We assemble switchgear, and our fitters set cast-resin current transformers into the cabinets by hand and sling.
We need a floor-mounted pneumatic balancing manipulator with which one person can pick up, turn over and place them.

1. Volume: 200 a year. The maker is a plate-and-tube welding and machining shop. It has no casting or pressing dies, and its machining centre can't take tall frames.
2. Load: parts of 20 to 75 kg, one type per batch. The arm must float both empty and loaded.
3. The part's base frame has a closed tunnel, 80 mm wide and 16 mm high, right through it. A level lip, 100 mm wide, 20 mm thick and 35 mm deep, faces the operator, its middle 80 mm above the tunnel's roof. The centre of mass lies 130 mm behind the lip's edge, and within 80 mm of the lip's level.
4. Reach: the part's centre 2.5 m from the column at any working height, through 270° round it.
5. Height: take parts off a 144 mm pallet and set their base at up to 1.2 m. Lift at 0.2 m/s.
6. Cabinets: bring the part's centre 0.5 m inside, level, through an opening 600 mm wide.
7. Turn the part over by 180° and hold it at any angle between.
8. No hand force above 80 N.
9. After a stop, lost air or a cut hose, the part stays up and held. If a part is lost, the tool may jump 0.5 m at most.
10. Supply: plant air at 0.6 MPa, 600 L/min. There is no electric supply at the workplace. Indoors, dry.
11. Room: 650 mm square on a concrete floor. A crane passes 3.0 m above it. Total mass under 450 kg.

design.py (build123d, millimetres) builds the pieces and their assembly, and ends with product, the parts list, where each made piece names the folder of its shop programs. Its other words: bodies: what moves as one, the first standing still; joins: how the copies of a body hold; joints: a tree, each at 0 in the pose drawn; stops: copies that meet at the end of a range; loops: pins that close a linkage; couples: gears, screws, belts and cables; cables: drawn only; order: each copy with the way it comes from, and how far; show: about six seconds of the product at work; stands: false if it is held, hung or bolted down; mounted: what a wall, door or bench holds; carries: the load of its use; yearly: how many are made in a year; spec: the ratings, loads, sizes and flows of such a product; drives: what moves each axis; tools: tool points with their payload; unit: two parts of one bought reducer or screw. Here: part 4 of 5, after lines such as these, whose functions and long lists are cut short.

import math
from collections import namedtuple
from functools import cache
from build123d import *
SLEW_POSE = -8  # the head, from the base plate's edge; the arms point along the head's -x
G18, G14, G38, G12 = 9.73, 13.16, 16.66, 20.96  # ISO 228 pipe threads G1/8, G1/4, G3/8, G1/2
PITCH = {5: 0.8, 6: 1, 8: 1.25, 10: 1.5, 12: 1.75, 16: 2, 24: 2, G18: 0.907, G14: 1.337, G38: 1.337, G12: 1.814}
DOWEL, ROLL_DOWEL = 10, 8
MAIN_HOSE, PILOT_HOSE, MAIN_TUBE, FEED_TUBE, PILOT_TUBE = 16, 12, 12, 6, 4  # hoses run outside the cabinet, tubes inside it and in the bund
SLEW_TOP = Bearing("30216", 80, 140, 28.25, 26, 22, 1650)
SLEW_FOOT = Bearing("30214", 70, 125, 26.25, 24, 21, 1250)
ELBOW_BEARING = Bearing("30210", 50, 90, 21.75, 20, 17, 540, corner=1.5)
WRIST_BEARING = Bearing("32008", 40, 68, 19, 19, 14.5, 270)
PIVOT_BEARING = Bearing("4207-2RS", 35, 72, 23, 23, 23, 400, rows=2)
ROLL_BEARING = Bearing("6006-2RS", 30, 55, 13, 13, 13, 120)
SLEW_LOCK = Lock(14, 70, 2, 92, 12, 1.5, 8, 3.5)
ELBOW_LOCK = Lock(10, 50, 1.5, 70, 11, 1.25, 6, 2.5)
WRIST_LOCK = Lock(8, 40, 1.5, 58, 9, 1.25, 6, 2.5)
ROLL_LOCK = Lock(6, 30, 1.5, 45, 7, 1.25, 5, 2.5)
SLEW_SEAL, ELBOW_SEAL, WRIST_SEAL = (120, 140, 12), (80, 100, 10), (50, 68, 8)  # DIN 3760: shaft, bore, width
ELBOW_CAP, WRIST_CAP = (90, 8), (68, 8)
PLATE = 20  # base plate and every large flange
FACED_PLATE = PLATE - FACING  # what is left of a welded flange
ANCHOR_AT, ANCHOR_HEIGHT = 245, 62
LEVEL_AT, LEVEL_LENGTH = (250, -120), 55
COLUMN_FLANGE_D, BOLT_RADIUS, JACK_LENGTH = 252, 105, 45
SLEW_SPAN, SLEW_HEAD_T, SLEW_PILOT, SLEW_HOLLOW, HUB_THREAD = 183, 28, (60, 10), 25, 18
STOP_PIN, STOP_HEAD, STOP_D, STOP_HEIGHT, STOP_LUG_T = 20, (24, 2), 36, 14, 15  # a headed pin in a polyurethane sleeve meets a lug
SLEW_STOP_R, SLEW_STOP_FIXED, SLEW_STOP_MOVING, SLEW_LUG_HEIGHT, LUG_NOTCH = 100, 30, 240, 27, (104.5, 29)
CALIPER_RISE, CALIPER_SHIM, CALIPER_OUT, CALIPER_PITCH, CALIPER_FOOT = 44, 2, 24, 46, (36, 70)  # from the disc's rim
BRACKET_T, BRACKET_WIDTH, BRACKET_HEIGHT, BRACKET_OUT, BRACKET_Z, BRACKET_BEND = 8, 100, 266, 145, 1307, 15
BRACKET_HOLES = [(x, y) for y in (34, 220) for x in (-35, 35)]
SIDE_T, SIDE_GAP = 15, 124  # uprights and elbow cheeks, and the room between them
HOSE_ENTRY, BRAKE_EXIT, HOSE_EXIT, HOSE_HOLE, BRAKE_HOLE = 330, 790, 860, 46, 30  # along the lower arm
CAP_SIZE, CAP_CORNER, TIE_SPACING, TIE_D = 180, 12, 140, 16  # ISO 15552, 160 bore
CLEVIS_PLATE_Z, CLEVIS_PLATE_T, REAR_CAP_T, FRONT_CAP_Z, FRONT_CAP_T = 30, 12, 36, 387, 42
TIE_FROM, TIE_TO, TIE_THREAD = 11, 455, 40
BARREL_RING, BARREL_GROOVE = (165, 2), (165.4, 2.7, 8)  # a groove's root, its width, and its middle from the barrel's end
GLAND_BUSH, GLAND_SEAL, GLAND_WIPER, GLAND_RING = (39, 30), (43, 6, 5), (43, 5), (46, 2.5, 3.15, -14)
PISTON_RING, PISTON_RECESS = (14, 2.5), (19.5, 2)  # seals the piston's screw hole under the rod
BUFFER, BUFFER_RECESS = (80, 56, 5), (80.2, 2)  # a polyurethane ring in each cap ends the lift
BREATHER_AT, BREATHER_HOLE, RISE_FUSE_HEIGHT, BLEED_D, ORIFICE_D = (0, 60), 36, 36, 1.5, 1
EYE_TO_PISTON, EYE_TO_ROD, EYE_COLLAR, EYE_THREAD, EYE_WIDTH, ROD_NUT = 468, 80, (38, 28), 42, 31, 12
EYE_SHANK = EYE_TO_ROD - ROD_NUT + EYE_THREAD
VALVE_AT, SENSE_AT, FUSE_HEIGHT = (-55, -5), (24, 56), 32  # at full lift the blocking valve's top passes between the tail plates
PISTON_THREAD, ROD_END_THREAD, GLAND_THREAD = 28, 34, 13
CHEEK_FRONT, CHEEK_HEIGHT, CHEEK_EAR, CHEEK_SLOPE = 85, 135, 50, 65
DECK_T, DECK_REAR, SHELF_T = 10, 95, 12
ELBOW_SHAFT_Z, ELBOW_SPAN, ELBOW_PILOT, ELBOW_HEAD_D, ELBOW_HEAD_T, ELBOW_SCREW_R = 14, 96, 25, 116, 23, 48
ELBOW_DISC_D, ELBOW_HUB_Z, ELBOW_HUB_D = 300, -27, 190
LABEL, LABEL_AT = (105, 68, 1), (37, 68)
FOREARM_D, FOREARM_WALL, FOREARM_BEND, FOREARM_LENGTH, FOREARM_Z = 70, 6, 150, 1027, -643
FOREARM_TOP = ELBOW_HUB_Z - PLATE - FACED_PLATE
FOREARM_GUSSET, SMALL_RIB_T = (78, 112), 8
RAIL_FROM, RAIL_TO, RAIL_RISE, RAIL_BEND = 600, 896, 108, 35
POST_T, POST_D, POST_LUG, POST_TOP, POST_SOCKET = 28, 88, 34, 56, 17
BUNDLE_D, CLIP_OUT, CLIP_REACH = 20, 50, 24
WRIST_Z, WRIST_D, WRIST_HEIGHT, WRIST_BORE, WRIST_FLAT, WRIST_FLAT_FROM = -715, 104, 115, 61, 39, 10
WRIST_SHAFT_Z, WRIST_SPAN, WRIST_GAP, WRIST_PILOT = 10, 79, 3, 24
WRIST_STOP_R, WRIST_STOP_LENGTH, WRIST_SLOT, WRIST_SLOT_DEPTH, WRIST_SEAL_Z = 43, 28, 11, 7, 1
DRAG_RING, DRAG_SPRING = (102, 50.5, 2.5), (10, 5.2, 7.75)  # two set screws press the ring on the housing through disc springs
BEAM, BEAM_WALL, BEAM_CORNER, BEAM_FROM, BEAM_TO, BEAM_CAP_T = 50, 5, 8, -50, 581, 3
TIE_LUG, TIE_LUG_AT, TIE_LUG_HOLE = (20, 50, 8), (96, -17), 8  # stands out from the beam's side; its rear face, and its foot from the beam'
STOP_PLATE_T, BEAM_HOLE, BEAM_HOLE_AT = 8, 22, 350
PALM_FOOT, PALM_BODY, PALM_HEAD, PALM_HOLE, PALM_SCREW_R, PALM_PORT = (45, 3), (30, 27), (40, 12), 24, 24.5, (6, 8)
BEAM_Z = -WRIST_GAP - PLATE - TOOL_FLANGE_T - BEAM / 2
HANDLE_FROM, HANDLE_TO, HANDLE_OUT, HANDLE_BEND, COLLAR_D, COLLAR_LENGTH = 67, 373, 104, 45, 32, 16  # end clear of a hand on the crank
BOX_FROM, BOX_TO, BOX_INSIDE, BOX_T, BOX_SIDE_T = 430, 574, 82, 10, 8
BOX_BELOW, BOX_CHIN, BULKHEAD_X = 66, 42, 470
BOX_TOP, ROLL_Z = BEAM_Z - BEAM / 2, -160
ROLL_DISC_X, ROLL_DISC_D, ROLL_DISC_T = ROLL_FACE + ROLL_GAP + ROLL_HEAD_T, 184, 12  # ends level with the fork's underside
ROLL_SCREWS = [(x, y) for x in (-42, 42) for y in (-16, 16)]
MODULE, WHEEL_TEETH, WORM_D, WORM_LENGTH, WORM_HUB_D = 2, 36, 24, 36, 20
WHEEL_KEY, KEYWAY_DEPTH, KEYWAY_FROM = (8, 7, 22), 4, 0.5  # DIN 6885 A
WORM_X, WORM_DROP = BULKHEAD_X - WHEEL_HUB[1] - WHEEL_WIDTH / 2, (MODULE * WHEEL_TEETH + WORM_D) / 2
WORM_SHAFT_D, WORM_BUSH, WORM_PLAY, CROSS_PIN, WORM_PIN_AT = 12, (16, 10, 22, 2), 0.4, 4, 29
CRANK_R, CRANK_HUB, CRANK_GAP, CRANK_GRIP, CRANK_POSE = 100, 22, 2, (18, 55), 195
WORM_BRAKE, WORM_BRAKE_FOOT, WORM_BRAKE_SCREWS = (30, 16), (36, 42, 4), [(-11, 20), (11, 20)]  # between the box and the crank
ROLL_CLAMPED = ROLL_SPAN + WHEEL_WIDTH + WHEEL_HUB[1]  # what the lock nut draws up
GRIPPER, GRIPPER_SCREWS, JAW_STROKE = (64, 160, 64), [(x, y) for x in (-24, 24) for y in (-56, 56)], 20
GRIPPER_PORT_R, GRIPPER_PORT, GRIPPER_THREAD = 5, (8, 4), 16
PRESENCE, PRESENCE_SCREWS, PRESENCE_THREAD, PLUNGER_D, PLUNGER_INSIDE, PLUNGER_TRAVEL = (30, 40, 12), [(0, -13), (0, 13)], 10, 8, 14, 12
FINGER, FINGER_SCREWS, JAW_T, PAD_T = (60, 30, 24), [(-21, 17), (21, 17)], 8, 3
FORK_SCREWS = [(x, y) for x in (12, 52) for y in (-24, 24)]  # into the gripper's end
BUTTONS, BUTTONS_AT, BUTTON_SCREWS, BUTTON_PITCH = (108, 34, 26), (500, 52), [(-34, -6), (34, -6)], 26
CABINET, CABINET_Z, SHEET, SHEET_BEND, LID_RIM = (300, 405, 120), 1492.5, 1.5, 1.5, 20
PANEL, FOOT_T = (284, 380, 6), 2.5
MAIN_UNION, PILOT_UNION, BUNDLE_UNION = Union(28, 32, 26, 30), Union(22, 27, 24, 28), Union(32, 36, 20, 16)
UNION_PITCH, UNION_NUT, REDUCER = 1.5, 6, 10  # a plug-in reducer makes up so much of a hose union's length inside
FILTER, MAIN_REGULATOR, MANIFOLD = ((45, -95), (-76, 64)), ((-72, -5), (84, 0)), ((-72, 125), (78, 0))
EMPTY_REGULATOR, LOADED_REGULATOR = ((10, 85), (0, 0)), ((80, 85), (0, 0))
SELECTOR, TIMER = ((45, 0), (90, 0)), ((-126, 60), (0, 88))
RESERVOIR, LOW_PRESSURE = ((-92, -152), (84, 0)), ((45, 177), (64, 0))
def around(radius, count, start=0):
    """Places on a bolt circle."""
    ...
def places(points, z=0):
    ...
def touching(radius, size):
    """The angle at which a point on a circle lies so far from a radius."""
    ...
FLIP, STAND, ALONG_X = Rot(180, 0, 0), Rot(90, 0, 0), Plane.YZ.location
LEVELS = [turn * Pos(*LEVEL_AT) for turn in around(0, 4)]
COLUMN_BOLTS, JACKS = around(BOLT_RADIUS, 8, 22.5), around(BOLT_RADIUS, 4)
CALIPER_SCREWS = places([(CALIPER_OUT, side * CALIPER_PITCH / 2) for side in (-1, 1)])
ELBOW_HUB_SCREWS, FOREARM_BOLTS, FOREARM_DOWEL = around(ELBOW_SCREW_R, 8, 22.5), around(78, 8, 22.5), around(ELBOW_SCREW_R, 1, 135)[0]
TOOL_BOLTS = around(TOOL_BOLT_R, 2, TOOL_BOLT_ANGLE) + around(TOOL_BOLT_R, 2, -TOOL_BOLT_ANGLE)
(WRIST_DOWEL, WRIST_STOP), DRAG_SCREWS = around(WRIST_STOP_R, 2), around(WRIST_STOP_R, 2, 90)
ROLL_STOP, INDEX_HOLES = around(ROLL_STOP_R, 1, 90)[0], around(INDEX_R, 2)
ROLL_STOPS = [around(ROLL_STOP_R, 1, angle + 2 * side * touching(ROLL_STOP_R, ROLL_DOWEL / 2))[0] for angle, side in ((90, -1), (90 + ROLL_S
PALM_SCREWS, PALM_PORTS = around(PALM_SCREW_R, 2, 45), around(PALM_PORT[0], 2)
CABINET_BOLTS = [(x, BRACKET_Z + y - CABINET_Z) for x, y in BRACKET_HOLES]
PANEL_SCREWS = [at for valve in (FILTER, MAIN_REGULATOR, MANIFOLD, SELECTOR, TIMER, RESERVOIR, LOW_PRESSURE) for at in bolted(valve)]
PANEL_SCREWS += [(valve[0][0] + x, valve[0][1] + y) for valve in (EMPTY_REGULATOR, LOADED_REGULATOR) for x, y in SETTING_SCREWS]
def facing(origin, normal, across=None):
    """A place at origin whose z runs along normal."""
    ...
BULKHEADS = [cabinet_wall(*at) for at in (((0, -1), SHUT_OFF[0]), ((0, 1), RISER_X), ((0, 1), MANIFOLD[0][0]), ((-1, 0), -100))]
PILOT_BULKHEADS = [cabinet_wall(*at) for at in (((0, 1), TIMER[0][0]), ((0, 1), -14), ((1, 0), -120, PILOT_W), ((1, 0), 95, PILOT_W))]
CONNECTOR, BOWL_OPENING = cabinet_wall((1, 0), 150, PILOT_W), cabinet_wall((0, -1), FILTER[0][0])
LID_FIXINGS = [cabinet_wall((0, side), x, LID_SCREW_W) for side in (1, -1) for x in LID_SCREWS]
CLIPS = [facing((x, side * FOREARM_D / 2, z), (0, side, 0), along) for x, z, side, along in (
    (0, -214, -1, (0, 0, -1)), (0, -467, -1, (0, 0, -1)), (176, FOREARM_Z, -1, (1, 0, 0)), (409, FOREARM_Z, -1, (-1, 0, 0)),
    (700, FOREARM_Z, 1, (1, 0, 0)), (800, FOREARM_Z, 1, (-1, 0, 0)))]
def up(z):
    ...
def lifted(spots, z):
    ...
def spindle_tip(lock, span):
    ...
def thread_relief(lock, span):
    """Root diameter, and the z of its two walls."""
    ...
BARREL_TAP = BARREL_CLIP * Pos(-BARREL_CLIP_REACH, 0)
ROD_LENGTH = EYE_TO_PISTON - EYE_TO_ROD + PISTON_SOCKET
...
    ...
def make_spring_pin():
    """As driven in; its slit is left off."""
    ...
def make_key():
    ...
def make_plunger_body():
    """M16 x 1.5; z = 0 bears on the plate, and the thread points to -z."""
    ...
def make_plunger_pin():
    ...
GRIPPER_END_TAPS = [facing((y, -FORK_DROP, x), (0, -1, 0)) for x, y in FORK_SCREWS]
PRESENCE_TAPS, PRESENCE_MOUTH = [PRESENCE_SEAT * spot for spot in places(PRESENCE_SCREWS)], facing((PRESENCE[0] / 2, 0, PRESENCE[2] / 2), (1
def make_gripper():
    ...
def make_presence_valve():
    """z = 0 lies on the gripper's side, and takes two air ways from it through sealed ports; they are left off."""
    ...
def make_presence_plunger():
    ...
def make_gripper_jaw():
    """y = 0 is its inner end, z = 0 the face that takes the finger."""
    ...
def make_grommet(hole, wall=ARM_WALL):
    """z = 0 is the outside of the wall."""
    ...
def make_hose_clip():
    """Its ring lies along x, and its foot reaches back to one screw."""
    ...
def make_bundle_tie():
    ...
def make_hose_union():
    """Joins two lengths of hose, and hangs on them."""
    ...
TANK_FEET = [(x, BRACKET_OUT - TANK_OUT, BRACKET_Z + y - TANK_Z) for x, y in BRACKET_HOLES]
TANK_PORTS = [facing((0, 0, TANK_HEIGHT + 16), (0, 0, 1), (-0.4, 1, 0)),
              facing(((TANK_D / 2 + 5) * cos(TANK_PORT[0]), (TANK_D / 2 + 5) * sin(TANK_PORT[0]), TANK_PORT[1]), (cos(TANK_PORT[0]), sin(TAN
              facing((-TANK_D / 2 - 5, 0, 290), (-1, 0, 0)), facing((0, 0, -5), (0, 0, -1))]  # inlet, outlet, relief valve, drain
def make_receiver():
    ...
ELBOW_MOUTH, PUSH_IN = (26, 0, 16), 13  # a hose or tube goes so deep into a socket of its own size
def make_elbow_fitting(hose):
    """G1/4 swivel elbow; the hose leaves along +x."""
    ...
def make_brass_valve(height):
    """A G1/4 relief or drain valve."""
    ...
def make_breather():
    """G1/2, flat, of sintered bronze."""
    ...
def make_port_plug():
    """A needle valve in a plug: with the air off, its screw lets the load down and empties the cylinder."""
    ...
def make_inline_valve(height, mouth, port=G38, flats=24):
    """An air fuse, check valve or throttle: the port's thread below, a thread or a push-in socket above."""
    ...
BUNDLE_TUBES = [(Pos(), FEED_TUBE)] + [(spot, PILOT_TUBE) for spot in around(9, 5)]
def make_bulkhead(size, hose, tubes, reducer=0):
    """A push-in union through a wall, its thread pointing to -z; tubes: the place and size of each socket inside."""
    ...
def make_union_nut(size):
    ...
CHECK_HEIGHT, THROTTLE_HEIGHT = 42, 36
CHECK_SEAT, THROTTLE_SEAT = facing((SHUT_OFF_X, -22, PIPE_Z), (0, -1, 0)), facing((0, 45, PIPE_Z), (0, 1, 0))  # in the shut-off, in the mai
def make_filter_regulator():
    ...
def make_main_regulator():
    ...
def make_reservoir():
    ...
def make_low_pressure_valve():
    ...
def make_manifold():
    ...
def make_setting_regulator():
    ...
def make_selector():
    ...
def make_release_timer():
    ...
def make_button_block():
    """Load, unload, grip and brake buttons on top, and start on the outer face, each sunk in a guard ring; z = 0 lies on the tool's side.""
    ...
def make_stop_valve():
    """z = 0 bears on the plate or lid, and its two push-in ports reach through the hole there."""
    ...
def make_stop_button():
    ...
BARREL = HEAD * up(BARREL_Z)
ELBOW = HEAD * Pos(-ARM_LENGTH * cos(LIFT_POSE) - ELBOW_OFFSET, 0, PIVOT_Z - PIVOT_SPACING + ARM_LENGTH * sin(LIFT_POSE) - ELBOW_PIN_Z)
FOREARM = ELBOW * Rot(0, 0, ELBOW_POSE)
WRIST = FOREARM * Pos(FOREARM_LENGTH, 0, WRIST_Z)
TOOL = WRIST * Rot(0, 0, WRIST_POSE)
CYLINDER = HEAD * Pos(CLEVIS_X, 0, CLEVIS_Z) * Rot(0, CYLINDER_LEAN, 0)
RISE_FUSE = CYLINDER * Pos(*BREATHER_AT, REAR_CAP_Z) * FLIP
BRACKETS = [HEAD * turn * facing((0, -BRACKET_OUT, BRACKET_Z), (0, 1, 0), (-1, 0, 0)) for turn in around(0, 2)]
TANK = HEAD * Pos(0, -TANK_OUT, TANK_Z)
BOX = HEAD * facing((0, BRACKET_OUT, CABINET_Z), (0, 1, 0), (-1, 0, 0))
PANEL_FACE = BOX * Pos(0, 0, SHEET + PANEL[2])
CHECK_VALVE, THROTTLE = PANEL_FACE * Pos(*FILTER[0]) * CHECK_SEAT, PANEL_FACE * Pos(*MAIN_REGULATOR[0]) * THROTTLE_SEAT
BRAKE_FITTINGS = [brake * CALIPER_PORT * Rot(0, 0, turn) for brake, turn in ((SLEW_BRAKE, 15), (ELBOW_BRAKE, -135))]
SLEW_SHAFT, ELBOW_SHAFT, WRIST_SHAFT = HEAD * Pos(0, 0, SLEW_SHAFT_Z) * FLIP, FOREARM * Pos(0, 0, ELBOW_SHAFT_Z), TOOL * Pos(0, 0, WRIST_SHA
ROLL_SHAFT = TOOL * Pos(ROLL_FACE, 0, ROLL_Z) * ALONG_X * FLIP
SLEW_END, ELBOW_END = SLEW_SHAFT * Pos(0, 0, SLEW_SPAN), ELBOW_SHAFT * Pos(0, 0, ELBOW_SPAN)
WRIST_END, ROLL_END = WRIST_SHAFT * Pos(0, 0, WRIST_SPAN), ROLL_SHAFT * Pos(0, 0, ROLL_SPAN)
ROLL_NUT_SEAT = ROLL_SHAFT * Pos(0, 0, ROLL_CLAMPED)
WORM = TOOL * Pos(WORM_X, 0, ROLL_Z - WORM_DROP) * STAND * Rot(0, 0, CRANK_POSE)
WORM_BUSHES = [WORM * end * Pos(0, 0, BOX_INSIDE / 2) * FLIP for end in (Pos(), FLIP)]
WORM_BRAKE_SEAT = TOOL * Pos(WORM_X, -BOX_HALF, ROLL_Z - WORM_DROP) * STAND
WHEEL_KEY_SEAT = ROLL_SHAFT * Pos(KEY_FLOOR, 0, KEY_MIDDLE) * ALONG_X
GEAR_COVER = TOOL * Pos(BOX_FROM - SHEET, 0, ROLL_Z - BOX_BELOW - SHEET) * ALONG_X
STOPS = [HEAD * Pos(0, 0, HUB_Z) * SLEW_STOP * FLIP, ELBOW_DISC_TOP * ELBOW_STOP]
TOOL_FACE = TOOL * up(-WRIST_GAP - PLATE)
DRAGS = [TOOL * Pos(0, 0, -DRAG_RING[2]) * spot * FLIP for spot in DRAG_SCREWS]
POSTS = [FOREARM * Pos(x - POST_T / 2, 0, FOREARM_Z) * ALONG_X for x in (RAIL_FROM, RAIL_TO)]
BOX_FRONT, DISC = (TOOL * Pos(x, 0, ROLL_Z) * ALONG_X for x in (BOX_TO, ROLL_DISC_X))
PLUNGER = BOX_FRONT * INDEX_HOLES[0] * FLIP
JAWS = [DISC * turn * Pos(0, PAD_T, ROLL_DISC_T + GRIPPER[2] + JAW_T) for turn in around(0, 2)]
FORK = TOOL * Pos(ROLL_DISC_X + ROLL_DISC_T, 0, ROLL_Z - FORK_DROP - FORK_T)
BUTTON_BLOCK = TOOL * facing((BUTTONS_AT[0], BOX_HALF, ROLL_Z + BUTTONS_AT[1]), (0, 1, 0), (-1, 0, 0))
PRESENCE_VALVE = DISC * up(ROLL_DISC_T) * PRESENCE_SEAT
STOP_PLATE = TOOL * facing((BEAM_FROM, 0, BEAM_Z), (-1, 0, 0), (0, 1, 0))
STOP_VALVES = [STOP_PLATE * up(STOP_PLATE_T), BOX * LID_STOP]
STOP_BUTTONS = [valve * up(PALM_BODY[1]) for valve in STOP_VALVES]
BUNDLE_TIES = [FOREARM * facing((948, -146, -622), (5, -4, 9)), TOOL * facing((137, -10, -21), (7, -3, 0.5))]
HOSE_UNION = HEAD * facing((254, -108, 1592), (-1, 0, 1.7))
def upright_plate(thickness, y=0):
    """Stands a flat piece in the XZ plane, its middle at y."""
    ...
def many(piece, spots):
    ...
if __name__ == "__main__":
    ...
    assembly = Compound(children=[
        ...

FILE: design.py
        RISE_FUSE * make_inline_valve(RISE_FUSE_HEIGHT, G12, G12, 27),  # Rise fuse-1
        RISE_FUSE * up(RISE_FUSE_HEIGHT) * make_breather(),  # Breather-1
        CYLINDER * up(FRONT_CAP_Z) * FRONT_PORT * make_port_plug(),  # Port plug-1
        # elbow
        ELBOW * upright_plate(SIDE_T, -(SIDE_GAP + SIDE_T) / 2) * make_elbow_cheek(),  # Elbow cheek-1
        ELBOW * upright_plate(SIDE_T, (SIDE_GAP + SIDE_T) / 2) * make_far_elbow_cheek(),  # Far elbow cheek-1
        ELBOW * make_lower_deck(),  # Lower deck-1
        ELBOW * up(-STOP_LUG_T) * make_elbow_lug(),  # Elbow lug-1
        ELBOW * up(CHEEK_HEIGHT - DECK_T) * make_upper_deck(),  # Upper deck-1
        ELBOW * Pos(-CHEEK_FRONT, 0, DECK_T) * ALONG_X * make_elbow_front(),  # Elbow front-1
        ELBOW * up(ELBOW_DISC_MIDDLE + CALIPER_RISE + CALIPER_SHIM) * make_caliper_shelf(),  # Caliper shelf-1
        ELBOW * make_elbow_sleeve(),  # Elbow sleeve-1
        ELBOW * Pos(LABEL_AT[0], -SIDE_GAP / 2 - SIDE_T, LABEL_AT[1]) * STAND * make_rating_plate(),  # Rating plate-1
        ELBOW_SHAFT * make_elbow_spindle(),  # Elbow spindle-1
        *many(make_cone(ELBOW_BEARING), [ELBOW_SHAFT, ELBOW_END * FLIP]),  # Elbow cone
        *many(make_cup(ELBOW_BEARING), [ELBOW_SHAFT, ELBOW_END * FLIP]),  # Elbow cup
        ELBOW_END * make_tab_washer(ELBOW_LOCK),  # Elbow tab washer-1
        ELBOW_END * up(ELBOW_LOCK.washer) * make_lock_nut(ELBOW_LOCK),  # Elbow lock nut-1
        ELBOW * make_lip_seal(*ELBOW_SEAL),  # Elbow seal-1
        ELBOW * up(CHEEK_HEIGHT) * FLIP * make_end_cap(*ELBOW_CAP),  # Elbow cap-1
        FOREARM * up(ELBOW_HUB_Z - PLATE) * make_elbow_hub(),  # Elbow hub-1
        *many(make_cap_screw(10, 30), [FOREARM * up(ELBOW_HUB_Z - ELBOW_HUB_FLOOR) * spot * FLIP for spot in ELBOW_HUB_SCREWS]),  # Elbow hub screw
        FOREARM * up(ELBOW_HUB_Z - PLATE - 12) * FOREARM_DOWEL * make_dowel(DOWEL, 45),  # Elbow dowel-1
        FOREARM * up(ELBOW_HUB_Z) * make_elbow_disc(),  # Elbow disc-1
        STOPS[1] * make_elbow_stop(),  # Elbow stop-1
        # forearm
        FOREARM * up(FOREARM_TOP) * make_forearm_flange(),  # Forearm flange-1
        *many(make_cap_screw(12, 35), [FOREARM * up(FOREARM_TOP) * spot * FLIP for spot in FOREARM_BOLTS]),  # Forearm screw
        FOREARM * make_forearm_tube(),  # Forearm tube-1
        *many(make_forearm_gusset(), [FOREARM * turn * up(FOREARM_TOP) * upright_plate(SMALL_RIB_T) for turn in around(0, 4)]),  # Forearm gusset
        FOREARM * upright_plate(SMALL_RIB_T) * make_forearm_spine(),  # Forearm spine-1
        *many(make_rail_post(), [post * up(POST_T) * Rot(0, 180, 0) for post in POSTS]),  # Rail post
        FOREARM * Pos(RAIL_FROM, 0, FOREARM_Z + RAIL_FOOT) * STAND * make_hand_rail(),  # Hand rail-1
        *many(make_set_screw(6, 6, 3), [post * up(POST_T) * Rot(0, 180, 0) * POST_SCREW for post in POSTS]),  # Rail screw
        *many(make_hose_clip(), [FOREARM * clip for clip in CLIPS]),  # Hose clip
        *many(make_button_screw(8), [FOREARM * spot * up(2) for spot in CLIP_SCREWS] + [BARREL * BARREL_TAP * up(2)]),  # Clip screw
        # wrist
        WRIST * make_wrist_housing(),  # Wrist housing-1
        FOREARM * Pos(FOREARM_LENGTH - WRIST_FLAT, 0, FOREARM_Z - FOREARM_D / 2) * upright_plate(SMALL_RIB_T) * make_wrist_gusset(),  # Wrist gusset-1
        WRIST_SHAFT * make_wrist_spindle(),  # Wrist spindle-1
        *many(make_cone(WRIST_BEARING), [WRIST_SHAFT, WRIST_END * FLIP]),  # Wrist cone
        *many(make_cup(WRIST_BEARING), [WRIST_SHAFT, WRIST_END * FLIP]),  # Wrist cup
        WRIST_END * make_tab_washer(WRIST_LOCK),  # Wrist tab washer-1
        WRIST_END * up(WRIST_LOCK.washer) * make_lock_nut(WRIST_LOCK),  # Wrist lock nut-1
        WRIST * up(WRIST_SEAL_Z) * make_lip_seal(*WRIST_SEAL),  # Wrist seal-1
        WRIST * up(WRIST_HEIGHT) * FLIP * make_end_cap(*WRIST_CAP),  # Wrist cap-1
        TOOL * up(WRIST_SLOT_DEPTH - 0.5 - WRIST_STOP_LENGTH) * WRIST_STOP * make_dowel(DOWEL, WRIST_STOP_LENGTH),  # Wrist stop-1
        TOOL_FACE * make_stop_slider(),  # Stop slider-1
        *many(make_wrist_buffer(), [TOOL_FACE, TOOL_FACE * up(PLATE) * FLIP]),  # Wrist buffer
        TOOL * up(-0.5 - 30) * WRIST_DOWEL * make_dowel(DOWEL, 30),  # Wrist dowel-1
        TOOL * up(-DRAG_RING[2]) * make_friction_ring(),  # Friction ring-1
        *many(make_ring(*DRAG_SPRING), DRAGS),  # Disc spring stack
        *many(make_set_screw(12, 12, 6), [drag * up(DRAG_SPRING[2] + 12) for drag in DRAGS]),  # Friction screw
        # tool
        TOOL * up(BEAM_Z + BEAM / 2) * make_tool_flange(),  # Tool flange-1
        *many(make_cap_screw(10, 30), [TOOL * up(BEAM_Z + BEAM / 2) * spot * FLIP for spot in TOOL_BOLTS]),  # Tool screw
        TOOL * up(BEAM_Z) * make_tool_beam(),  # Tool beam-1
        TOOL * Pos(BEAM_TO, 0, BEAM_Z) * ALONG_X * make_beam_cap(),  # Beam cap-1
        STOP_PLATE * make_stop_plate(),  # Stop plate-1
        TOOL * up(BEAM_Z) * BEAM_EXIT * make_grommet(BEAM_HOLE, BEAM_WALL),  # Beam grommet-1
        TOOL * Pos(TIE_LUG_AT[0], BEAM / 2, BEAM_Z + TIE_LUG_AT[1]) * ALONG_X * make_tie_lug(),  # Tie lug-1
        *many(make_loop_handle(), [TOOL * up(BEAM_Z) * side * Pos(HANDLE_FROM, BEAM / 2) for side in (Pos(), FLIP)]),  # Loop handle
        *many(make_handle_collar(), [TOOL * facing((x, side * BEAM / 2, BEAM_Z), (0, side, 0)) for side in (1, -1) for x in (HANDLE_FROM, HANDLE_TO)]),  # Handle collar
        TOOL * Pos(BOX_FROM, 0, BOX_TOP - BOX_T) * make_box_top(),  # Box top-1
        *many(make_box_side(), [TOOL * up(ROLL_Z) * upright_plate(BOX_SIDE_T, side * (BOX_INSIDE + BOX_SIDE_T) / 2) for side in (-1, 1)]),  # Box side
        TOOL * Pos(BULKHEAD_X, 0, ROLL_Z) * ALONG_X * make_box_rear(),  # Box rear-1
        BOX_FRONT * make_box_front(),  # Box front-1
        ROLL_SHAFT * make_roll_sleeve(),  # Roll sleeve-1
        ROLL_SHAFT * make_roll_spindle(),  # Roll spindle-1
        *many(make_inner_ring(ROLL_BEARING), [ROLL_SHAFT, ROLL_END * FLIP]),  # Roll inner ring
        *many(make_outer_ring(ROLL_BEARING), [ROLL_SHAFT, ROLL_END * FLIP]),  # Roll outer ring
        ROLL_SHAFT * up(ROLL_BEARING.width) * make_roll_spacer(),  # Roll spacer-1
        WHEEL_KEY_SEAT * make_key(),  # Wheel key-1
        ROLL_END * make_worm_wheel(),  # Worm wheel-1
        ROLL_NUT_SEAT * make_tab_washer(ROLL_LOCK),  # Roll tab washer-1
        ROLL_NUT_SEAT * up(ROLL_LOCK.washer) * make_lock_nut(ROLL_LOCK),  # Roll lock nut-1
        *many(make_flanged_bush(WORM_SHAFT_D, WORM_BUSH), WORM_BUSHES),  # Worm bush
        WORM * make_worm(),  # Worm-1
        WORM * make_worm_shaft(),  # Worm shaft-1
        WORM * make_crank(),  # Crank-1
        WORM_BRAKE_SEAT * make_worm_brake(),  # Worm brake-1
        *many(make_button_screw(10), [WORM_BRAKE_SEAT * spot for spot in places(WORM_BRAKE_SCREWS, WORM_BRAKE_FOOT[2])]),  # Worm brake screw
        *many(make_spring_pin(), [WORM * spot * up(-WORM_HUB_D / 2) for spot in CROSS_PINS]),  # Cross pin
        GEAR_COVER * make_gear_cover(),  # Gear cover-1
        *many(make_button_screw(10), [GEAR_COVER * spot for spot in GEAR_COVER_SCREWS]),  # Gear cover screw
        *many(make_dowel(ROLL_DOWEL, 22), [BOX_FRONT * spot for spot in ROLL_STOPS] + [DISC * up(ROLL_DISC_T - 22) * ROLL_STOP]),  # Roll stop
        PLUNGER * make_plunger_body(),  # Index plunger-1
        PLUNGER * make_plunger_pin(),  # Index pin-1
        DISC * make_roll_disc(),  # Roll disc-1

        *many(make_countersunk_screw(8, 22), [DISC * spot for spot in places(ROLL_SCREWS, ROLL_DISC_T)]),  # Roll screw
        *many(make_countersunk_screw(8, 25), [DISC * spot * FLIP for spot in places(GRIPPER_SCREWS)]),  # Gripper screw
        FORK * make_fork(),  # Fork-1
        *many(make_countersunk_screw(8, 25), [FORK * spot * FLIP for spot in places(FORK_SCREWS)]),  # Fork screw
        DISC * up(ROLL_DISC_T) * make_gripper(),  # Gripper-1
        *many(make_gripper_jaw(), JAWS),  # Gripper jaw
        *many(make_finger(), JAWS),  # Finger
        *many(make_finger_pad(), [jaw * up(FINGER[2] / 2) * STAND for jaw in JAWS]),  # Finger pad
        *many(make_cap_screw(6, 20), [jaw * spot for jaw in JAWS for spot in places(FINGER_SCREWS, FINGER_FLOOR)]),  # Finger screw
        BUTTON_BLOCK * make_button_block(),  # Button block-1
        *many(make_cap_screw(5, 35), [BUTTON_BLOCK * spot for spot in places(BUTTON_SCREWS, BUTTONS[2])]),  # Button block screw
        PRESENCE_VALVE * make_presence_valve(),  # Part-present valve-1
        PRESENCE_VALVE * PRESENCE_MOUTH * make_presence_plunger(),  # Part-present plunger-1
        *many(make_cap_screw(5, 20), [PRESENCE_VALVE * spot for spot in places(PRESENCE_SCREWS, PRESENCE[2])]),  # Part-present screw
        *many(make_stop_valve(), STOP_VALVES),  # Stop valve
        *many(make_stop_button(), STOP_BUTTONS),  # Stop button
        *many(make_cap_screw(5, 10), [valve * spot for valve in STOP_VALVES for spot in lifted(PALM_SCREWS, PALM_FOOT[1])]),  # Stop valve screw
        *many(make_bundle_tie(), BUNDLE_TIES),  # Bundle tie
        # air
        TANK * make_receiver(),  # Air receiver-1
        *many(make_cap_screw(8, 20), [BRACKETS[0] * spot for spot in places(BRACKET_HOLES, BRACKET_T)]),  # Receiver screw
        *many(make_elbow_fitting(MAIN_HOSE), [TANK * port for port in TANK_PORTS[:2]]),  # Elbow fitting
        *many(make_elbow_fitting(PILOT_HOSE), BRAKE_FITTINGS),  # Pilot elbow
        HOSE_UNION * make_hose_union(),  # Hose union-1
        TANK * TANK_PORTS[2] * make_brass_valve(22),  # Relief valve-1
        TANK * TANK_PORTS[3] * make_brass_valve(9),  # Drain valve-1
        BOX * make_cabinet(),  # Cabinet-1
        BOX * LID * make_cabinet_lid(),  # Cabinet lid-1
        *many(make_clinch_nut(), [BOX * spot for spot in LID_NUTS]),  # Lid nut
        *many(make_button_screw(8), [BOX * spot for spot in LID_FIXINGS]),  # Lid screw
        BOX * up(SHEET) * make_valve_panel(),  # Valve panel-1
        *many(make_cap_screw(8, 30), [PANEL_FACE * spot for spot in places(CABINET_BOLTS)]),  # Cabinet screw
        *many(make_nylon_nut(), [BOX * spot * FLIP for spot in places(CABINET_BOLTS, -BRACKET_T)]),  # Cabinet nut
        *many(make_bulkhead(MAIN_UNION, MAIN_HOSE, [(Pos(), MAIN_TUBE)], REDUCER), [BOX * spot for spot in BULKHEADS]),  # Bulkhead union
        *many(make_union_nut(MAIN_UNION), [BOX * spot * up(-SHEET) * FLIP for spot in BULKHEADS]),  # Bulkhead nut
        *many(make_bulkhead(PILOT_UNION, PILOT_HOSE, [(Pos(), PILOT_TUBE)], REDUCER), [BOX * spot for spot in PILOT_BULKHEADS]),  # Pilot union
        *many(make_union_nut(PILOT_UNION), [BOX * spot * up(-SHEET) * FLIP for spot in PILOT_BULKHEADS]),  # Pilot union nut
        BOX * CONNECTOR * make_bulkhead(BUNDLE_UNION, BUNDLE_D, BUNDLE_TUBES),  # Bundle connector-1
        BOX * CONNECTOR * up(-SHEET) * FLIP * make_union_nut(BUNDLE_UNION),  # Connector nut-1
        PANEL_FACE * Pos(*FILTER[0]) * make_filter_regulator(),  # Filter regulator-1
        CHECK_VALVE * make_inline_valve(CHECK_HEIGHT, MAIN_TUBE),  # Check valve-1
        PANEL_FACE * Pos(*MAIN_REGULATOR[0]) * make_main_regulator(),  # Main regulator-1
        THROTTLE * make_inline_valve(THROTTLE_HEIGHT, MAIN_TUBE),  # Rise throttle-1
        PANEL_FACE * Pos(*RESERVOIR[0]) * make_reservoir(),  # Pilot reservoir-1
        PANEL_FACE * Pos(*LOW_PRESSURE[0]) * make_low_pressure_valve(),  # Low-pressure valve-1
        PANEL_FACE * Pos(*MANIFOLD[0]) * make_manifold(),  # Manifold-1
        PANEL_FACE * Pos(*SELECTOR[0]) * make_selector(),  # Selector valve-1
        PANEL_FACE * Pos(*TIMER[0]) * make_release_timer(),  # Release timer-1
        *many(make_setting_regulator(), [PANEL_FACE * Pos(*valve[0]) for valve in (EMPTY_REGULATOR, LOADED_REGULATOR)]),  # Setting regulator
        *many(make_cap_screw(5, 8), [PANEL_FACE * spot for spot in places(PANEL_SCREWS, FOOT_T)]),  # Valve screw
    ])


# ================================================================ the product
def at(frame, x=0, y=0, z=0):
    return [round(value, 3) for value in (frame * Pos(x, y, z)).position]


def way(frame, x=0, y=0, z=1):
    return [round(value, 6) for value in ((frame * Pos(x, y, z)).position - frame.position).normalized()]


def each(name, last, first=1):
    return [f"{name}-{k}" for k in range(first, last + 1)]


def one(*names):
    return [f"{name}-1" for name in names]


WORLD = Location()
YELLOW, ZINC, BLACK, BRIGHT, PALE = "#e6ba45 paint", "zinc steel", "black paint", "stainless steel", "#dcdccf paint"
S235, S355, C45, ALLOY, ALUMINIUM = "mild steel S235", "structural steel S355", "steel C45", "alloy steel 42CrMo4", "aluminium 6061-T6"
MADE = [
    (S235, YELLOW, ["Base plate", "Column tube", "Base gusset", "Column flange", "Column rib", "Slew flange", "Slew rib", "Disc ring", "Head barrel",
                    "Barrel flange", "Cylinder lug", "Yoke base", "Yoke bridge", "Lower deck", "Upper deck", "Elbow front", "Caliper shelf",
                    "Forearm flange", "Forearm gusset", "Forearm spine", "Hand rail", "Rail post", "Wrist gusset", "Tool flange", "Loop handle",
                    "Handle collar", "Box top", "Box side", "Box rear", "Box front"]),
    (S355, YELLOW, ["Slew sleeve", "Head plate", "Upright", "Lower arm tube", "Upper arm tube", "Pivot boss", "Tail plate", "Elbow cheek", "Elbow sleeve",
                    "Forearm tube", "Wrist housing", "Tool beam", "Roll sleeve", "Slew hub", "Slew lug", "Side bracket", "Elbow hub", "Elbow lug"]),
    (S355, ZINC, ["Roll disc", "Fork"]),
    (S235, ZINC, ["Pivot cap", "Clevis cap", "Roll spacer"]),
    (S235, "#77787a paint", ["Tail cap"]),
    (S235, BLACK, ["Clevis plate", "Clevis ear"]),
    (C45, "blackened steel", ["Pivot pin", "Eye pin", "Pivot sleeve", "Pivot spacer", "Tail spacer"]),
    (ALLOY, "blackened steel", ["Slew spindle", "Elbow spindle", "Roll spindle", "Slew stop", "Elbow stop"]),
    (ALLOY, YELLOW, ["Wrist spindle"]),
    ("hardened shaft steel", "chrome", ["Piston rod"]),
    ("stainless steel 304", BRIGHT, ["Slew disc", "Elbow disc", "Tie rod", "Caliper shim"]),
    ("phosphor bronze", "bronze", ["Friction ring"]),
    (ALUMINIUM, BLACK, ["Rear cap", "Front cap", "Gland"]),
    (ALUMINIUM, "aluminium", ["Piston", "Finger"]),
    ("aluminium 6063-T6", "aluminium", ["Cylinder barrel"]),
    ("aluminium 5052-H32", "aluminium", ["Valve panel", "Rating plate"]),
    ("steel DC01", PALE, ["Cabinet", "Cabinet lid"]),
    ("ABS", YELLOW, ["Upright cover"]),
    ("rubber NBR", "black rubber", ["Finger pad"]),
    (S235, YELLOW, ["Beam cap"]),
    ("steel DC01", YELLOW, ["Gear cover"]),
    (C45, "blackened steel", ["Worm shaft", "Stop slider"]),
    ("foam", "#c9b27c plastic", ["Wrist buffer"]),
    ("stainless steel 304", BRIGHT, ["Pivot shim"]),
    (S355, YELLOW, ["Far elbow cheek"]),
    (S235, YELLOW, ["Stop plate", "Tie lug"]),
]
STANDARD = {
    "Anchor washer": "ISO7089 M16", "Anchor nut": "ISO4032 M16", "Levelling screw": f"ISO4017 M12x{LEVEL_LENGTH}",
    "Jack nut": "ISO4032 M12", "Jack screw": f"ISO4017 M12x{JACK_LENGTH}",
    "Column screw": "ISO4762 M16x40", "Disc screw": "ISO10642 M8x16", "Hub screw": "ISO4762 M12x35",
    "Flange dowel": "ISO2338 10x30", "Head screw": "ISO4762 M16x40", "Yoke screw": "ISO4762 M16x35", "Slew caliper screw": "ISO4762 M12x40",
    "Elbow caliper screw": "ISO4762 M12x30", "Elbow dowel": "ISO2338 10x45", "Cover screw": "ISO7380 M5x12",
    "Pivot screw": "ISO10642 M12x30", "Tie nut": "ISO4032 M16", "Gland screw": "ISO4762 M6x25",
    "Piston screw": "ISO10642 M12x40", "Rod nut": "ISO4035 M24x2",
    "Eye screw": "ISO10642 M10x25", "Elbow hub screw": "ISO4762 M10x30", "Forearm screw": "ISO4762 M12x35", "Rail screw": "ISO4026 M6x6", "Clip screw": "ISO7380 M5x8",
    "Wrist dowel": "ISO2338 10x30", "Friction screw": "ISO4026 M12x12", "Tool screw": "ISO4762 M10x30", "Roll stop": "ISO2338 8x22", "Roll screw": "ISO10642 M8x22",
    "Gripper screw": "ISO10642 M8x25", "Finger screw": "ISO4762 M6x20", "Fork screw": "ISO10642 M8x25", "Gear cover screw": "ISO7380 M5x10", "Worm brake screw": "ISO7380 M5x10",
    "Button block screw": "ISO4762 M5x35", "Receiver screw": "ISO4762 M8x20", "Lid nut": "CLINCH M5", "Lid screw": "ISO7380 M5x8", "Cabinet screw": "ISO4762 M8x30",
    "Cabinet nut": "ISO7040 M8", "Valve screw": "ISO4762 M5x8", "Part-present screw": "ISO4762 M5x20", "Stop valve screw": "ISO4762 M5x10",
    "Barrel O-ring": f"ORING {BARREL_RING[0]}x{BARREL_RING[1]}", "Gland O-ring": f"ORING {GLAND_RING[0] - 0.5}x{GLAND_RING[1]}",
    "Piston O-ring": f"ORING {PISTON_RING[0]}x{PISTON_RING[1]}",
}
PLATED = ["Anchor washer", "Anchor nut", "Levelling screw", "Jack nut", "Jack screw", "Column screw", "Head screw", "Yoke screw",
          "Forearm screw", "Pivot screw", "Eye screw", "Fork screw", "Gear cover screw", "Worm brake screw",
          "Cover screw", "Lid screw", "Clip screw", "Receiver screw", "Cabinet screw", "Cabinet nut", "Roll screw", "Gripper screw"]
BLACKENED = ["Tie nut", "Rod nut"]


def thread(male, d, length, frame=WORLD, pitch=None):
    """From the origin of frame, down its z."""
    return {"male": male, "d": d, "pitch": pitch or PITCH[d], "from": at(frame), "to": at(frame, z=-length)}


def unit(name, material, finish, grams, *threads):
    return {"bought": name, "material": material, "finish": finish, "grams": grams, **({"threads": list(threads)} if threads else {})}


def bearing_rings(name, bearing, kind, inner, outer, part=0.55):
    title = f"{kind} {bearing.code}, {bearing.bore} x {bearing.outside} x {bearing.width}"
    return {f"{name} {ring}": unit(title, "bearing steel 100Cr6", "steel", round(bearing.grams * share)) for ring, share in ((inner, part), (outer, 1 - part))}


def lock_pair(name, lock, grams):
    return {f"{name} lock nut": unit(f"lock nut KM{lock.size}, M{lock.thread} x {lock.pitch}", "steel", "steel", grams,
                                     thread(False, lock.thread, lock.height, up(lock.height), lock.pitch)),
            f"{name} tab washer": unit(f"tab washer MB{lock.size}", "steel", "steel", round(grams / 10))}


def union_pair(union, nut, size, kind, grams, reducer=0):
    name = f"M{size.d} x {UNION_PITCH}"
    return {union: unit(f"bulkhead union {name}, {kind}", "brass", "nickel", grams, thread(True, size.d, size.inside - reducer, pitch=UNION_PITCH)),
            nut: unit(f"bulkhead nut {name}", "brass", "nickel", size.d // 2, thread(False, size.d, UNION_NUT, up(UNION_NUT), UNION_PITCH))}


def seal(name, grams):
    return unit(name, "rubber NBR", "black rubber", grams)


def valve(name, grams, *threads):
    return unit(name, "aluminium", "light grey paint", grams, *threads)


CALIPER = "spring-applied floating caliper brake for an 8 mm disc, 4000 N, let go at 0.4 MPa by a 63 mm air cylinder on a 3.5:1 lever"
ROD_END = "spherical rod end, 25 mm eye, with a collar and an M24 x 2 stud"
GRIPPER_NAME = "parallel gripper with a 42 mm tandem air cylinder for each jaw, a piloted check valve and air ways for a side valve, 40 mm stroke, 1600 N at 0.6 MPa"
WORM_SET = f"self-locking worm reducer set, module {MODULE}, {WHEEL_TEETH}:1, centres {WORM_DROP:g}, greased"
BUTTON_NAME = "block of push-button air valves: self-holding start 3/2, detented grip 5/2, detented load and unload 3/2, brakes 3/2"
STOP_NAME = f"flange-mounted palm stop valve 3/2, {PALM_HEAD[0]} mm mushroom, latching, turn to release, push-in {FEED_TUBE}"
PRESENCE_NAME = f"plunger valve 3/2 for a sub-base, normally shut, spring return, opens after 3 of its {PLUNGER_TRAVEL} mm"
PLUNGER_NAME = "spring index plunger M16 x 1.5, 10 mm pin"
BOUGHT = {
    "Floor anchor": {**unit("bonded floor anchor M16", "steel", ZINC, 90, thread(True, 16, ANCHOR_HEIGHT - 8, up(ANCHOR_HEIGHT - 8))), "hosted": True},
    **bearing_rings("Slew top", SLEW_TOP, "tapered roller bearing", "cone", "cup"), **bearing_rings("Slew foot", SLEW_FOOT, "tapered roller bearing", "cone", "cup"),
    **bearing_rings("Elbow", ELBOW_BEARING, "tapered roller bearing", "cone", "cup"), **bearing_rings("Wrist", WRIST_BEARING, "tapered roller bearing", "cone", "cup"),
    **bearing_rings("Pivot", PIVOT_BEARING, "double-row ball bearing", "inner ring", "outer ring", 0.25),
    **bearing_rings("Roll", ROLL_BEARING, "ball bearing", "inner ring", "outer ring", 0.25),
    **lock_pair("Slew", SLEW_LOCK, 240), **lock_pair("Elbow", ELBOW_LOCK, 140), **lock_pair("Wrist", WRIST_LOCK, 85), **lock_pair("Roll", ROLL_LOCK, 43),
    "Slew seal": seal("shaft seal {} x {} x {} NBR".format(*SLEW_SEAL), 80), "Elbow seal": seal("shaft seal {} x {} x {} NBR".format(*ELBOW_SEAL), 45),
    "Wrist seal": seal("shaft seal {} x {} x {} NBR".format(*WRIST_SEAL), 22),
    "Elbow cap": unit("rubber-cased end cap {} x {}".format(*ELBOW_CAP), "rubber NBR", YELLOW, 35),
    "Wrist cap": unit("rubber-cased end cap {} x {}".format(*WRIST_CAP), "rubber NBR", YELLOW, 20),
    "Grease nipple": unit("grease nipple DIN 71412 M6", "steel", ZINC, 3, thread(True, 6, 5.5)),
    "Lug bush": unit("flanged plain bush 25 x 28 x 12", "phosphor bronze", "bronze", 22),
    "Brake caliper": unit(CALIPER, "aluminium", YELLOW, 2000, thread(False, G14, 12, CALIPER_PORT),
                          *[thread(False, 12, 22, spot) for spot in lifted(CALIPER_SCREWS, CALIPER_RISE)]),
    "Brake pad": unit(CALIPER, "phenolic laminate", "dark grey plastic", 40),
    "Wrist stop": unit(f"hardened dowel ISO 8734 {DOWEL} x {WRIST_STOP_LENGTH}", "bearing steel 100Cr6", "steel", 17),
    "Disc spring stack": unit("stack of 14 disc springs DIN 2093 A 10 in 7 nested pairs, 8.75 mm free, 510 N as fitted", "spring steel", "blackened steel", 3),
    "Lift buffer": unit("polyurethane buffer ring {} x {} x {}, 90 Shore A".format(*BUFFER), "TPU", "black plastic", 15),
    "Rod bush": unit("plain bush 35 x 39 x 30, PTFE lined", "phosphor bronze", "bronze", 55),
    "Rod seal": seal("low-friction pneumatic rod seal 35 x 43 NBR", 3), "Rod wiper": seal("rod wiper 35 x 43 x 5 NBR", 3),
    "Piston seal": seal("low-friction pneumatic piston seal 160 x 150 NBR", 14),
    "Guide band": {**unit("PTFE guide tape 6.3 x 1.5, cut for a 160 bore", "PTFE", "dark grey plastic", 10), "flexible": True},
    "Rod end": unit(ROD_END, "steel", ZINC, 620, thread(True, 24, EYE_THREAD, up(EYE_THREAD - EYE_SHANK))),
    "Rod end ball": unit(ROD_END, "bearing steel 100Cr6", "chrome", 170),
    "Air fuse": unit("air fuse G3/8, shuts at 420 L/min out of the cylinder, with a bleed of 130 L/min", "aluminium", "black paint", 45,
                     thread(True, G38, 11), thread(False, G38, PUSH_IN, up(FUSE_HEIGHT))),
    "Rise fuse": unit("low-flow air fuse G1/2, shuts at 95 L/min outward, opens again by itself, free inward", "aluminium", "black paint", 55,
                      thread(True, G12, 11), thread(False, G12, PUSH_IN, up(RISE_FUSE_HEIGHT))),
    "Blocking valve": unit("pilot-operated 2/2 blocking valve G3/8, normally shut, 1.0 MPa, push-in 16, pilot 12 with a 4 mm branch", "aluminium", "black paint", 130,
                           thread(True, G38, 11)),
    "Load-sensing valve": unit("screw-in diaphragm threshold relay G1/4, 3/2 with a feed of its own, passes it only below a set 0.1 to 0.4 MPa", "aluminium", "black paint", 70,
                               thread(True, G14, 9)),
    "Silencer": unit("flush sintered silencer G1/8", "sintered bronze", "#55524a paint", 6, thread(True, G18, 7)),
    "Breather": unit("flat sintered silencer G1/2", "sintered bronze", "bronze", 30, thread(True, G12, 10)),
    "Port plug": unit("flush bleed plug G1/8 with a captive lowering screw", "steel", "#55524a paint", 6, thread(True, G18, 7)),
    "Stop sleeve": unit(f"polyurethane buffer sleeve {STOP_PIN} x {STOP_D} x {STOP_HEIGHT}, 95 Shore A", "TPU", "black plastic", 12),
    "Bundle grommet": seal(f"grommet for a {HOSE_HOLE} hole", 7), "Brake hose grommet": seal(f"grommet for a {BRAKE_HOLE} hole", 4),
    "Beam grommet": seal(f"grommet for a {BEAM_HOLE} hole", 3),
    "Cover washer": {"bought": "self-retaining rubber washer for M5", "material": "rubber EPDM", "finish": "black rubber"},
    "Hose clip": unit("hose clip for 20 mm", "PA6", "black plastic", 5), "Barrel clip": unit(f"P-clip for {MAIN_HOSE} mm", "PA6", "black plastic", 4),
    "Bundle tie": {**unit(f"strap tie 18 x 1.5 for {BUNDLE_D} mm", "PA6", "black plastic", 2), "flexible": True},
    "Hose union": unit(f"straight hose union for {MAIN_HOSE} mm, with a ferrule and a union nut", "brass", "nickel", 90),
    "Index plunger": unit(PLUNGER_NAME, "steel", ZINC, 50, thread(True, 16, BOX_T + 12, pitch=1.5)), "Index pin": unit(PLUNGER_NAME, "steel", "black plastic", 60),
    "Worm wheel": unit(WORM_SET, "phosphor bronze", "bronze", 780), "Worm": unit(WORM_SET, "case-hardening steel 16MnCr5", "steel", 160),
    "Worm bush": unit("flanged plain bush 12 x 16 x 10", "sintered bronze", "bronze", 9),
    "Wheel key": unit("parallel key DIN 6885 A {} x {} x {}".format(*WHEEL_KEY), "steel C45", "steel", 9),
    "Cross pin": unit(f"spring pin ISO 8752 {CROSS_PIN} x {WORM_HUB_D}", "spring steel", "blackened steel", 1),
    "Crank": unit(f"hand crank {CRANK_R} mm with a revolving grip, {WORM_SHAFT_D} bore", "steel", "black paint", 190),
    "Worm brake": unit(f"friction brake for a {WORM_SHAFT_D} mm shaft, 2 N m both ways, on a foot with two screws", "steel", "black paint", 95),
    "Gripper": unit(GRIPPER_NAME, "aluminium", "aluminium", 2100,
                    *[thread(False, 8, GRIPPER_THREAD, spot) for spot in [spot * FLIP for spot in places(GRIPPER_SCREWS)] + GRIPPER_END_TAPS],
                    *[thread(False, 5, PRESENCE_THREAD, spot) for spot in PRESENCE_TAPS]),
    "Gripper jaw": unit(GRIPPER_NAME, "steel", "steel", 190, *[thread(False, 6, JAW_T, spot) for spot in places(FINGER_SCREWS)]),
    "Button block": valve(BUTTON_NAME, 430),
    "Stop valve": unit(STOP_NAME, "aluminium", YELLOW, 70), "Stop button": unit(STOP_NAME, "PA6", "#c0281e plastic", 16),
    "Part-present valve": unit(PRESENCE_NAME, "aluminium", "aluminium", 35), "Part-present plunger": unit(PRESENCE_NAME, "stainless steel 304", BRIGHT, 10),
    "Air receiver": unit("air receiver 5 L, 1.0 MPa", "steel", YELLOW, 4300, *[thread(False, G14, 14, port) for port in TANK_PORTS],
                         *[thread(False, 8, 16, facing((x, -y, z), (0, 1, 0))) for x, y, z in TANK_FEET]),
    **{name: unit(f"swivel elbow fitting G1/4, push-in {size}", "brass", "black plastic", grams, thread(True, G14, 9))
       for name, size, grams in (("Elbow fitting", MAIN_HOSE, 45), ("Pilot elbow", PILOT_HOSE, 35))},
    "Relief valve": unit("relief valve G1/4, 0.8 MPa", "brass", "brass", 35, thread(True, G14, 9)),
    "Drain valve": unit("drain valve G1/4", "brass", "brass", 25, thread(True, G14, 9)),
    **union_pair("Bulkhead union", "Bulkhead nut", MAIN_UNION, f"push-in {MAIN_HOSE}, with a plug-in reducer to {MAIN_TUBE}", 130, REDUCER),
    **union_pair("Pilot union", "Pilot union nut", PILOT_UNION, f"push-in {PILOT_HOSE}, with a plug-in reducer to {PILOT_TUBE}", 75, REDUCER),
    **union_pair("Bundle connector", "Connector nut", BUNDLE_UNION, f"multi-tube, for one {FEED_TUBE} and five {PILOT_TUBE} mm tubes", 90),
    "Check valve": unit(f"check valve G3/8, push-in {MAIN_TUBE}", "aluminium", "aluminium", 50, thread(True, G38, 11)),
    "Filter regulator": valve("back-flow filter-regulator G3/8 with lockable venting shut-off, mist separator and gauge, 1.0 MPa", 950, thread(False, G38, PUSH_IN, CHECK_SEAT)),
    "Rise throttle": unit(f"fixed throttle G3/8, push-in {MAIN_TUBE}, 370 L/min at 0.6 MPa", "aluminium", "aluminium", 45, thread(True, G38, 11)),
    "Main regulator": valve("pilot-operated precision regulator G3/8, 0.01 to 0.7 MPa", 720, thread(False, G38, PUSH_IN, THROTTLE_SEAT)),
    "Manifold": valve("air manifold, five ports", 180),
    "Selector valve": valve("air-piloted 3/2 selector valve G1/8 with a return spring, two inlets, flow both ways", 150),
    "Pilot reservoir": valve("pilot reservoir 0.2 L with a one-way throttle: fills at 0.05 MPa a second, empties freely", 260),
    "Low-pressure valve": valve("pressure-operated 3/2 valve G1/8, opens at 0.5 MPa and vents its outlet below 0.45", 160),
    "Release timer": valve("pneumatic on-delay valve 3/2, set to 2 s, vents at once", 160),
    "Setting regulator": valve("precision regulator G1/4 with gauge, 0.01 to 0.8 MPa", 380),
}
pieces = {name: {"folder": name.lower().replace(" ", "_"), "material": material, "finish": finish} for material, finish, names in MADE for name in names}
pieces.update({name: {"bought": size} for name, size in STANDARD.items()}, **BOUGHT)
for names, finish in ((PLATED, ZINC), (BLACKENED, "blackened steel")):
    for name in names:
        pieces[name]["finish"] = finish
for name, threads in {
    "Base plate": [thread(False, 12, PLATE, spot) for spot in lifted(LEVELS, PLATE)],
    "Slew flange": [thread(False, 12, FACED_PLATE, spot) for spot in lifted(JACKS, FACED_PLATE)],
    "Tie rod": [thread(True, TIE_D, TIE_THREAD, up(z)) for z in (TIE_THREAD, TIE_TO - TIE_FROM)],
    "Piston rod": [thread(False, 24, ROD_END_THREAD, up(ROD_LENGTH)), thread(False, 12, PISTON_THREAD, FLIP)],
    **{f"{name} spindle": [thread(True, lock.thread, spindle_tip(lock, span) - thread_relief(lock, span)[2], up(spindle_tip(lock, span)), lock.pitch)]
       for name, lock, span in (("Slew", SLEW_LOCK, SLEW_SPAN), ("Elbow", ELBOW_LOCK, ELBOW_SPAN), ("Wrist", WRIST_LOCK, WRIST_SPAN), ("Roll", ROLL_LOCK, ROLL_CLAMPED))},
}.items():
    pieces[name]["threads"] = threads

# ---------------------------------------------------------------- what moves as one
COLUMN_FRAME = one("Base plate", "Column tube", "Column flange") + each("Base gusset", 4) + each("Column rib", 4)
BARREL_CLIP_SCREW = f"Clip screw-{len(CLIPS) + 1}"
CHEEKS = one("Elbow cheek", "Far elbow cheek")
VALVES = one("Manifold", "Selector valve", "Release timer", "Pilot reservoir", "Low-pressure valve") + each("Setting regulator", 2)


def pivot_set(k):
    """What is clamped on the pin of one pivot."""
    return [f"Pivot pin-{k}", f"Pivot sleeve-{k}"] + [copy for name in ("Pivot inner ring", "Pivot spacer", "Pivot shim", "Pivot cap", "Pivot screw")
                                                      for copy in each(name, 2 * k, 2 * k - 1)]


def boss_set(k):
    return [f"Pivot boss-{k}"] + each("Pivot outer ring", 2 * k, 2 * k - 1)


bodies = {
    "column": COLUMN_FRAME,
    "head": one("Slew spindle", "Slew top cone", "Slew foot cone", "Slew tab washer", "Slew lock nut", "Slew hub",
                "Head plate", "Head barrel", "Barrel flange", "Cylinder lug", "Brake caliper", "Caliper shim", "Slew stop", "Stop sleeve",
                "Yoke base", "Yoke bridge", "Air receiver", "Relief valve", "Drain valve", "Cabinet", "Cabinet lid", "Valve panel", "Bundle connector", "Connector nut",
                "Pilot elbow", "Filter regulator", "Check valve", "Main regulator", "Rise throttle", "Barrel clip", "Hose union")
    + ["Stop valve-2", BARREL_CLIP_SCREW] + each("Stop valve screw", 4, 3) + VALVES + pivot_set(1) + pivot_set(2)
    + [copy for name, count in (("Hub screw", 8), ("Flange dowel", 4), ("Lug bush", 2), ("Side bracket", 2), ("Head screw", 6), ("Yoke screw", 6),
                                ("Slew caliper screw", 2), ("Upright", 2), ("Upright cover", 2),
                                ("Cover washer", 8), ("Cover screw", 8), ("Receiver screw", 4),
                                ("Elbow fitting", 2), ("Lid nut", len(LID_NUTS)), ("Lid screw", 4), ("Cabinet screw", 4),
                                ("Cabinet nut", 4), ("Bulkhead union", len(BULKHEADS)), ("Bulkhead nut", len(BULKHEADS)), ("Valve screw", len(PANEL_SCREWS)),
                                ("Pilot union", len(PILOT_BULKHEADS)), ("Pilot union nut", len(PILOT_BULKHEADS)))
       for copy in each(name, count)],
    "upper arm": one("Upper arm tube", "Eye pin", "Rod end ball") + boss_set(2) + boss_set(4) + each("Tail plate", 2)
    + each("Tail spacer", 2) + each("Tail cap", 2) + each("Eye screw", 2),
    "lower arm": one("Lower arm tube", "Brake hose grommet") + each("Bundle grommet", 2) + boss_set(1) + boss_set(3),
    "cylinder": one("Clevis plate", "Rear cap", "Cylinder barrel", "Front cap", "Gland", "Gland O-ring", "Load-sensing valve",
                    "Rod bush", "Rod seal", "Rod wiper", "Air fuse", "Blocking valve", "Silencer", "Rise fuse", "Breather", "Port plug")
    + ["Eye pin-2"] + each("Barrel O-ring", 2) + each("Lift buffer", 2) + each("Clevis ear", 2) + each("Tie rod", 4) + each("Tie nut", 8)
    + each("Gland screw", 3) + each("Clevis cap", 2) + each("Eye screw", 4, 3),
    "piston": one("Piston", "Piston seal", "Guide band", "Piston O-ring", "Piston rod", "Piston screw", "Rod nut", "Rod end"),
    "elbow bracket": one("Lower deck", "Elbow lug", "Upper deck", "Elbow front", "Caliper shelf", "Elbow sleeve", "Rating plate", "Elbow seal", "Elbow cap")
    + ["Brake caliper-2", "Caliper shim-2", "Pilot elbow-2", "Grease nipple-2"] + CHEEKS + each("Elbow cup", 2)
    + each("Elbow caliper screw", 2) + pivot_set(3) + pivot_set(4),

    "forearm": one("Elbow spindle", "Elbow tab washer", "Elbow lock nut", "Elbow hub", "Elbow disc", "Forearm flange",
                   "Forearm tube", "Forearm spine", "Hand rail", "Wrist housing", "Wrist gusset",
                   "Wrist seal", "Wrist cap", "Elbow stop", "Elbow dowel", "Bundle tie") + ["Stop sleeve-2", "Grease nipple-3"] + each("Disc screw", 10, 7)
    + [copy for name, count in (("Elbow cone", 2), ("Elbow hub screw", 8), ("Forearm screw", 8), ("Forearm gusset", 4),
                                ("Rail post", 2), ("Rail screw", 2), ("Hose clip", len(CLIPS)),
                                ("Clip screw", len(CLIPS)), ("Wrist cup", 2)) for copy in each(name, count)],
    "tool": one("Wrist spindle", "Wrist tab washer", "Wrist lock nut", "Wrist stop", "Stop slider", "Wrist dowel", "Friction ring", "Tool flange", "Tool beam",
                "Beam cap", "Stop plate", "Stop valve", "Beam grommet", "Tie lug", "Box top", "Box rear", "Box front", "Roll sleeve", "Index plunger", "Button block", "Gear cover", "Worm brake")
    + ["Bundle tie-2"]
    + [copy for name, count in (("Wrist cone", 2), ("Tool screw", 4), ("Loop handle", 2), ("Handle collar", 4), ("Box side", 2), ("Roll outer ring", 2), ("Roll stop", 2),
                                ("Button block screw", 2), ("Disc spring stack", 2), ("Friction screw", 2),
                                ("Wrist buffer", 2), ("Stop valve screw", 2), ("Worm bush", 2), ("Gear cover screw", 3), ("Worm brake screw", 2)) for copy in each(name, count)],
    "crank": one("Worm", "Worm shaft", "Crank") + each("Cross pin", 2),
    "roll disc": one("Roll spindle", "Roll spacer", "Roll tab washer", "Roll lock nut", "Roll disc", "Fork", "Gripper", "Worm wheel", "Wheel key", "Part-present valve")
    + ["Roll stop-3"] + each("Part-present screw", 2) + each("Roll inner ring", 2) + each("Roll screw", 4) + each("Gripper screw", 4) + each("Fork screw", 4),
    "index pin": one("Index pin"),
    "stop button": one("Stop button"),
    "cabinet stop button": ["Stop button-2"],
    "part plunger": one("Part-present plunger"),
    "upper jaw": one("Gripper jaw", "Finger", "Finger pad") + each("Finger screw", 2),
    "lower jaw": ["Gripper jaw-2", "Finger-2", "Finger pad-2"] + each("Finger screw", 4, 3),
    "slew brake pad": ["Brake pad-1"],
    "elbow brake pad": ["Brake pad-2"],
}


def joined(kind, first, *others):
    return [[other, first, kind] for other in others]


# Frames are MAG welded in jigs, then faced, reamed, ground and painted. The seams are fillets; their beads are left off
# Screws and lock nuts without a tab washer or nylon insert go in with threadlocker, and pipe threads with sealant; neither is listed
joins = [
    *joined("weld", "Column tube-1", *one("Base plate", "Column flange"), *each("Base gusset", 4), *each("Column rib", 4)),
    *joined("weld", "Base plate-1", *each("Base gusset", 4)), *joined("weld", "Column flange-1", *each("Column rib", 4)),
    *joined("weld", "Slew sleeve-1", *one("Slew flange", "Disc ring", "Slew lug"), *each("Slew rib", 4)), *joined("weld", "Slew flange-1", *each("Slew rib", 4)),
    *joined("weld", "Disc ring-1", "Slew lug-1", *each("Slew rib", 4)), *joined("weld", "Lower deck-1", "Elbow lug-1"),
    *joined("weld", "Head barrel-1", *one("Head plate", "Barrel flange"), *each("Side bracket", 2)), *joined("weld", "Head plate-1", "Cylinder lug-1"),
    *joined("weld", "Yoke base-1", *each("Upright", 2)), *joined("weld", "Yoke bridge-1", *each("Upright", 2)),
    *joined("weld", "Lower arm tube-1", "Pivot boss-1", "Pivot boss-3"), *joined("weld", "Upper arm tube-1", "Pivot boss-2", "Pivot boss-4", *each("Tail plate", 2)),
    *joined("weld", "Pivot boss-2", *each("Tail plate", 2)), *joined("weld", "Clevis plate-1", *each("Clevis ear", 2)),
    *[join for plate in one("Lower deck", "Upper deck", "Elbow front") for join in joined("weld", plate, *CHEEKS)],
    *joined("weld", "Elbow sleeve-1", *one("Lower deck", "Upper deck")), *joined("weld", "Elbow front-1", "Caliper shelf-1"),
    *joined("weld", "Forearm tube-1", *one("Forearm flange", "Forearm spine", "Wrist housing", "Wrist gusset"), *each("Forearm gusset", 4), *each("Rail post", 2)),
    *joined("weld", "Forearm flange-1", *each("Forearm gusset", 4)), *joined("weld", "Wrist housing-1", "Wrist gusset-1"),
    *joined("weld", "Tool beam-1", *one("Tool flange", "Box top", "Beam cap", "Stop plate", "Tie lug"), *each("Handle collar", 4)),
    *joined("weld", "Loop handle-1", *each("Handle collar", 2)), *joined("weld", "Loop handle-2", *each("Handle collar", 4, 3)),
    *[join for plate in one("Box top", "Box rear", "Box front") for join in joined("weld", plate, *each("Box side", 2))],
    *joined("weld", "Roll sleeve-1", *one("Box rear", "Box front")),
    *joined("press", "Slew sleeve-1", *one("Slew top cup", "Slew foot cup", "Slew seal")), *joined("press", "Slew spindle-1", "Slew top cone-1"),
    *joined("press", "Elbow sleeve-1", *each("Elbow cup", 2), *one("Elbow seal", "Elbow cap")), *joined("press", "Elbow spindle-1", "Elbow cone-1"),
    *joined("press", "Wrist housing-1", *each("Wrist cup", 2), *one("Wrist seal", "Wrist cap")), *joined("press", "Wrist spindle-1", "Wrist cone-1", "Wrist dowel-1"),
    ["Wrist stop-1", "Stop slider-1", "press"],
    *[join for k in range(1, 5) for join in joined("press", *boss_set(k))], *joined("press", "Roll sleeve-1", *each("Roll outer ring", 2)),
    *joined("press", "Slew hub-1", "Slew stop-1", *each("Flange dowel", 2)), *joined("press", "Barrel flange-1", *each("Flange dowel", 4, 3)),
    *joined("press", "Elbow hub-1", "Elbow stop-1", "Elbow dowel-1"), *joined("press", "Worm shaft-1", *each("Cross pin", 2)),
    ["Worm bush-1", "Box side-1", "press"], ["Worm bush-2", "Box side-2", "press"],
    *joined("press", "Box front-1", *each("Roll stop", 2)), *joined("press", "Roll disc-1", "Roll stop-3"), *joined("press", "Cylinder lug-1", *each("Lug bush", 2)),
    *joined("press", "Gland-1", *one("Rod bush", "Rod wiper")), *joined("press", "Cabinet lid-1", *each("Lid nut", len(LID_NUTS))),
    ["Stop sleeve-1", "Slew stop-1", "press"], ["Stop sleeve-2", "Elbow stop-1", "press"],
    ["Lift buffer-1", "Rear cap-1", "glue"], ["Lift buffer-2", "Front cap-1", "glue"],
    ["Rating plate-1", "Elbow cheek-1", "glue"], ["Finger pad-1", "Finger-1", "glue"], ["Finger pad-2", "Finger-2", "glue"],
]

# ---------------------------------------------------------------- joints
SLEW_GAP = (SLEW_STOP_FIXED - SLEW_STOP_MOVING - SLEW_POSE) % 360
SLEW_DEAD = touching(SLEW_STOP_R, (STOP_D + STOP_LUG_T) / 2)
